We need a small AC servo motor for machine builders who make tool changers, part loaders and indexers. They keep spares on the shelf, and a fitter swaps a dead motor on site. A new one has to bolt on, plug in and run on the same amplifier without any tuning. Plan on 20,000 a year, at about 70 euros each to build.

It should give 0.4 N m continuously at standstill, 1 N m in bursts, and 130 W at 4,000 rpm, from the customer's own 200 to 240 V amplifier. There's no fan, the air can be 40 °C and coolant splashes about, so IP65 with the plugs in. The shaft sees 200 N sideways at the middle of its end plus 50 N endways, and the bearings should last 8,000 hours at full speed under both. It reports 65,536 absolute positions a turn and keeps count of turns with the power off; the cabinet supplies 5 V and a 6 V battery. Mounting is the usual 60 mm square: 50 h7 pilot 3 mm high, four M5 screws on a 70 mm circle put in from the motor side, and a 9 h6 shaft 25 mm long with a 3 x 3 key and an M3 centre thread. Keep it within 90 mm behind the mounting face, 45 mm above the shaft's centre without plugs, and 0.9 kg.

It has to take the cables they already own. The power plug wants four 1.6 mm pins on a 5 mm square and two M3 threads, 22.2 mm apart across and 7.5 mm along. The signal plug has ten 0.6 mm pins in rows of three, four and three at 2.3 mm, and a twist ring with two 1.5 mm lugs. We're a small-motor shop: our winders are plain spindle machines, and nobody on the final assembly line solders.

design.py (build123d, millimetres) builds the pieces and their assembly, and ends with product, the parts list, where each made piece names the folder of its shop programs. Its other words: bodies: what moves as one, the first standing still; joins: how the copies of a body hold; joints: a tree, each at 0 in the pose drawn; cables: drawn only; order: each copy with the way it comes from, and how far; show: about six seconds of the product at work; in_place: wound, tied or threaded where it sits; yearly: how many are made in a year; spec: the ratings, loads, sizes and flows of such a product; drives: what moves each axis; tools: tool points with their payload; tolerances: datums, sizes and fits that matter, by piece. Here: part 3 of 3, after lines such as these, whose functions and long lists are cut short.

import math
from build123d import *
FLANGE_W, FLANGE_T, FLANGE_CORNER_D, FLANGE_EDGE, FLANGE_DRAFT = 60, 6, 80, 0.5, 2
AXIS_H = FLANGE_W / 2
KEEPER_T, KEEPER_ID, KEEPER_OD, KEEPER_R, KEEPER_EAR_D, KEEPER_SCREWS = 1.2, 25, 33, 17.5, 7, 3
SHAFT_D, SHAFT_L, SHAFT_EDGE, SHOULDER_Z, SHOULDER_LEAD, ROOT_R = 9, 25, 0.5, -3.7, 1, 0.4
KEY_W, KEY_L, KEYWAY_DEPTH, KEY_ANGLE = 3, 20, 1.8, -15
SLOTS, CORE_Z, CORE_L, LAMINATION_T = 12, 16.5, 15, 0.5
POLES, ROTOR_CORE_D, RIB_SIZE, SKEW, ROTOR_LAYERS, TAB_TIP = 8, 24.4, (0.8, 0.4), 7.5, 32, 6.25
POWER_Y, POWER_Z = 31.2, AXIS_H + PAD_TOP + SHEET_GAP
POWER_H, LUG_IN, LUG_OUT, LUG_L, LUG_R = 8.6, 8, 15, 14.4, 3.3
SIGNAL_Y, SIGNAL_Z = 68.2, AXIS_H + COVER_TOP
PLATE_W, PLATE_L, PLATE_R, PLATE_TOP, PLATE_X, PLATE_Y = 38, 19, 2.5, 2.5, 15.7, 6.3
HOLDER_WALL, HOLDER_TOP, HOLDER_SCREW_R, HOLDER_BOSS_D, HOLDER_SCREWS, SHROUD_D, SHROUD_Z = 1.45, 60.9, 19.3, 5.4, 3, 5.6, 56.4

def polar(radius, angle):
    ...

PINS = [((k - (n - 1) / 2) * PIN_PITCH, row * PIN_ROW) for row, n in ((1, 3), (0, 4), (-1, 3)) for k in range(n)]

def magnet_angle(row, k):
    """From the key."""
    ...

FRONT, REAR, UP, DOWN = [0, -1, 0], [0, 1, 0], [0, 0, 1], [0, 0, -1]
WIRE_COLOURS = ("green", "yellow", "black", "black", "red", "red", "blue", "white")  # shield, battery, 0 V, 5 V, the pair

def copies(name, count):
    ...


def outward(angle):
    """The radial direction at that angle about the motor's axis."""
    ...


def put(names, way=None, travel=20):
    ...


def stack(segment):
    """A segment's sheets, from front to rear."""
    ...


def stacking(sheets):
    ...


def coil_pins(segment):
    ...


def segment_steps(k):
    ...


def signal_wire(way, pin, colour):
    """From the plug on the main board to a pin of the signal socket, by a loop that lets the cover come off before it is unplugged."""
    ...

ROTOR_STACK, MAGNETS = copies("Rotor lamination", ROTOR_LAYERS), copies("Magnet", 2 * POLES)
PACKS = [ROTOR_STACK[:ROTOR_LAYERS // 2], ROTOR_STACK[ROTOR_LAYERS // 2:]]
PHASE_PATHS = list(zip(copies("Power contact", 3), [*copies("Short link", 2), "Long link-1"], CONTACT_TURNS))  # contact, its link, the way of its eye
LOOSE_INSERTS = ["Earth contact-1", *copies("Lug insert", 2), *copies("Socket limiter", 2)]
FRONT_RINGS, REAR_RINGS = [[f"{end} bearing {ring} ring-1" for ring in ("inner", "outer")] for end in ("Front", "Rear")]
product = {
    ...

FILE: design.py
    "joins": [
        *[[name, "Shaft-1", "press"] for name in (FRONT_RINGS[0], REAR_RINGS[0], "Key-1", "Drive pin-1", *copies("Balance ring", 2), *ROTOR_STACK)],
        ["Circlip-1", "Shaft-1", "snap"],
        ["Hub screw-1", "Shaft-1", "glue"],  # thread locker
        *[[name, PACKS[k // POLES][ROTOR_LAYERS // 4], "glue"] for k, name in enumerate(MAGNETS)],
        ["Magnet wrap-1", "Magnet-1", "glue"],
        *[[name, "Disc hub-1", "glue"] for name in ("Code disc-1", "Turn magnet-1")],
        ["Shaft seal-1", "Flange-1", "press"],
        # the laminations' varnish bonds each segment's stack, and each of the rotor's two packs
        *[[a, b, "glue"] for sheets in (*map(stack, range(SLOTS)), *PACKS) for a, b in zip(sheets, sheets[1:])],
        # the heated frame shrinks onto the stator's iron, and retaining compound bonds it where the fit is light;
        ["Potting-1", "Frame-1", "press"],
        *[[name, "Potting-1", "glue"] for k in range(SLOTS) for name in (stack(k)[0], f"Front insulator-{k + 1}", f"Rear insulator-{k + 1}", f"Coil-{k + 1}")],
        *[join for k in range(SLOTS) for pin in coil_pins(k) for join in ([pin, f"Rear insulator-{k + 1}", "press"], [f"Coil-{k + 1}", pin, "solder"])],
        *[[name, "Connection board-1", "solder"] for name in copies("Coil pin", 2 * SLOTS) + copies("Phase receptacle", 3)],
        *[[link, contact, "crimp"] for contact, link, _ in PHASE_PATHS],
        *[["Power socket-1", name, "overmould"] for name in LOOSE_INSERTS + [name for path in PHASE_PATHS for name in path[:2]]],
        ["Earth receptacle-1", "Earth terminal-1", "solder"],
        *[["Signal socket-1", name, "overmould"] for name in copies("Signal pin", len(PINS))],
        # set in hot, so that the plastic flows into the knurl
        *[[name, "Cover-1", "press"] for name in copies("Cover insert", 4) + copies("Cover limiter", 4)],
        *[[name, "Encoder base-1", "press"] for name in copies("Detector dowel", 2)],
        *[[name, "Detector board-1", "solder"] for name in ("Pin header-1", "Read head-1")],
        *[[name, "Main board-1", "solder"] for name in ("Socket strip-1", "Emitter-1", "Board socket-1")],
        ["Harness plug-1", "Board socket-1", "snap"],
    ],
    # Supply rails, all from the amplifier, which also holds the fuses, the current limit and the stop circuit, and shorts the phases to brake:
    #   U, V, W   200 to 240 V, 3.7 A rms, 10 A at peak torque: three power contacts, their links, the phase receptacles, connection board, four coils a phase in star
    #   earth     earth contact, its receptacle, earth terminal under a screw and lock washer of its own on bare metal of the frame
    #   5 V       0.1 A: two signal pins each for 5 V and 0 V, harness, main board; its 3.3 V rail feeds line driver, emitter and, by the pin header, the read head
    #   6 V       battery, 15 uA: one signal pin, harness, main board; it feeds only the sleeping controller and the two sensors that count the turn magnet's turns
    #   position  RS-485 pair and shield: three signal pins, harness, main board, where a TVS array at the socket guards the line driver
    "cables": [signal_wire(way, *wire) for way, wire in enumerate(zip(sorted((pin for pin in PINS if pin[0]), reverse=True), WIRE_COLOURS))],
    "order": [
        *[{"group": f"segment {k + 1}", "steps": segment_steps(k)} for k in range(SLOTS)],
        {"group": "connection board", "steps": [put("Connection board-1"), put(copies("Phase receptacle", 3), FRONT, 5)]},
        {"group": "stator", "steps": [put("@segment 1"), *[put(f"@segment {k + 1}", REAR, 32) for k in range(1, SLOTS)],
                                      put("@connection board", REAR, 10), {"put": ["Potting-1"], "in_place": "poured"}]},
        # the keeper is screwed down before any magnet is near
        {"group": "flange", "steps": [put("Flange-1"), put(FRONT_RINGS, REAR, 10), put("Keeper-1", REAR, 5), put(copies("Keeper screw", KEEPER_SCREWS), REAR, 10),
                                      put("Flange O-ring-1", REAR, 8)]},
        *[{"group": f"pack {k + 1}", "steps": stacking(pack)} for k, pack in enumerate(PACKS)],
        # the front bearing is pressed on by its inner ring, and its circlip fitted, through the seal's empty seat
        {"group": "rotor", "steps": [
            put("Shaft-1"), *[put(name, REAR, 42) for name in ("Balance ring-1", "@pack 1", "@pack 2", "Balance ring-2")],
            *[put(name, outward(KEY_ANGLE + magnet_angle(*divmod(k, POLES))), 6) for k, name in enumerate(MAGNETS)],
            {"put": ["Magnet wrap-1"], "in_place": "wound"}, put(REAR_RINGS, REAR, 20), put("Drive pin-1", outward(KEY_ANGLE), 12),
            put("@flange", FRONT, 40), put("Circlip-1", FRONT, 30)]},
        *[{"group": f"phase {k + 1}", "steps": [put(link), put(contact, [*polar(1, turn - 90), 0], 4)]} for k, (contact, link, turn) in enumerate(PHASE_PATHS)],
        # both sockets are moulded round their metal parts, not slid onto them
        {"group": "power socket", "steps": [put([f"@phase {k + 1}" for k in range(3)] + LOOSE_INSERTS), put("Power socket-1", UP, 25)]},
        {"group": "earth terminal", "steps": [put("Earth terminal-1"), put("Earth receptacle-1", UP, 5)]},
        {"group": "earth screw", "steps": [put("Earth screw-1"), put("Earth washer-1", DOWN, 8)]},
        {"group": "encoder base", "steps": [put("Encoder base-1"), put(copies("Detector dowel", 2), REAR, 8)]},
        {"group": "detector", "steps": [put("Detector board-1"), put("Read head-1", REAR, 5), put("Pin header-1", REAR, 5)]},
        {"group": "main board", "steps": [put("Main board-1"), put("Board socket-1", REAR, 5), put("Emitter-1", FRONT, 8), put("Socket strip-1", FRONT, 5)]},
        {"group": "signal socket", "steps": [put(copies("Signal pin", len(PINS))), put("Signal socket-1", UP, 10), put("Signal O-ring-1", DOWN, 6)]},
        {"group": "cover", "steps": [put("Cover-1"), put(copies("Cover limiter", 4), FRONT, 8), put(copies("Cover insert", 4), UP, 8), put("@signal socket", UP, 10),
                                     put(copies("Plate screw", 4), UP, 10)]},
        put("Frame-1"), put("@stator", FRONT, 40), put("Wave washer-1", FRONT, 45), put("@rotor", FRONT, 55), put(copies("Flange screw", 4), FRONT, 15),
        put("Shaft seal-1", FRONT, 30), put("Key-1", outward(KEY_ANGLE), 6),
        put("Power gasket-1", UP, 5), put("@earth terminal", UP, 6), put("@earth screw", UP, 10), put("@power socket", UP, 15), put(copies("Socket screw", 2), UP, 15),
        put("@encoder base", REAR, 12), put(copies("Base screw", 2), REAR, 15), put("@detector", REAR, 10), put(copies("Detector screw", 2), REAR, 10),
        # the shim is chosen from the measured height of the shaft's end over the read head, for a gap of 0.25 to 0.35
        put("Hub shim-1", REAR, 5), put("Disc hub-1", REAR, 20), put("Hub screw-1", REAR, 10),
        # the disc goes on the clamped hub with its zero mark to the key; the shaft turns in its own bearings under a camera
        # while the track is centred within 0.005, and ultraviolet light then sets the bond
        put("Code disc-1", REAR, 12), put("Turn magnet-1", REAR, 8), put("Emitter holder-1", REAR, 18), put("@main board", REAR, 12),
        put(copies("Holder screw", HOLDER_SCREWS), REAR, 20), put("Cover gasket-1", REAR, 30), put("Harness plug-1", REAR, 8), put("@cover", REAR, 35),
        # last, direct current from U to V and W locks the rotor, and the controller stores what is left between its zero and the magnets'
        put(copies("Cover screw", 4), REAR, 40),
    ],
    "show": [{"move": {"shaft": 90}, "seconds": 0.8}, {"move": {"shaft": 180}, "seconds": 0.8}, {"move": {"shaft": -180}, "seconds": 1.4},
             {"move": {"shaft": 1440}, "seconds": 3, "steady": True}],
    "spec": {"grams": 800, "size": [FLANGE_W, SHAFT_L + SIGNAL_Y + PLATE_L / 2, POWER_Z + POWER_H], "volts": 230, "watts": 130, "ip": 65,
             "mates": [["Flange-1", "PCD 70"]],
             "loads": [{"on": "Shaft-1", "newtons": 200, "way": DOWN, "at": [0, -SHAFT_L / 2, AXIS_H]}, {"on": "Shaft-1", "newtons": 50, "way": REAR},
                       {"joint": "shaft", "newton_metres": 1.0}]},
}
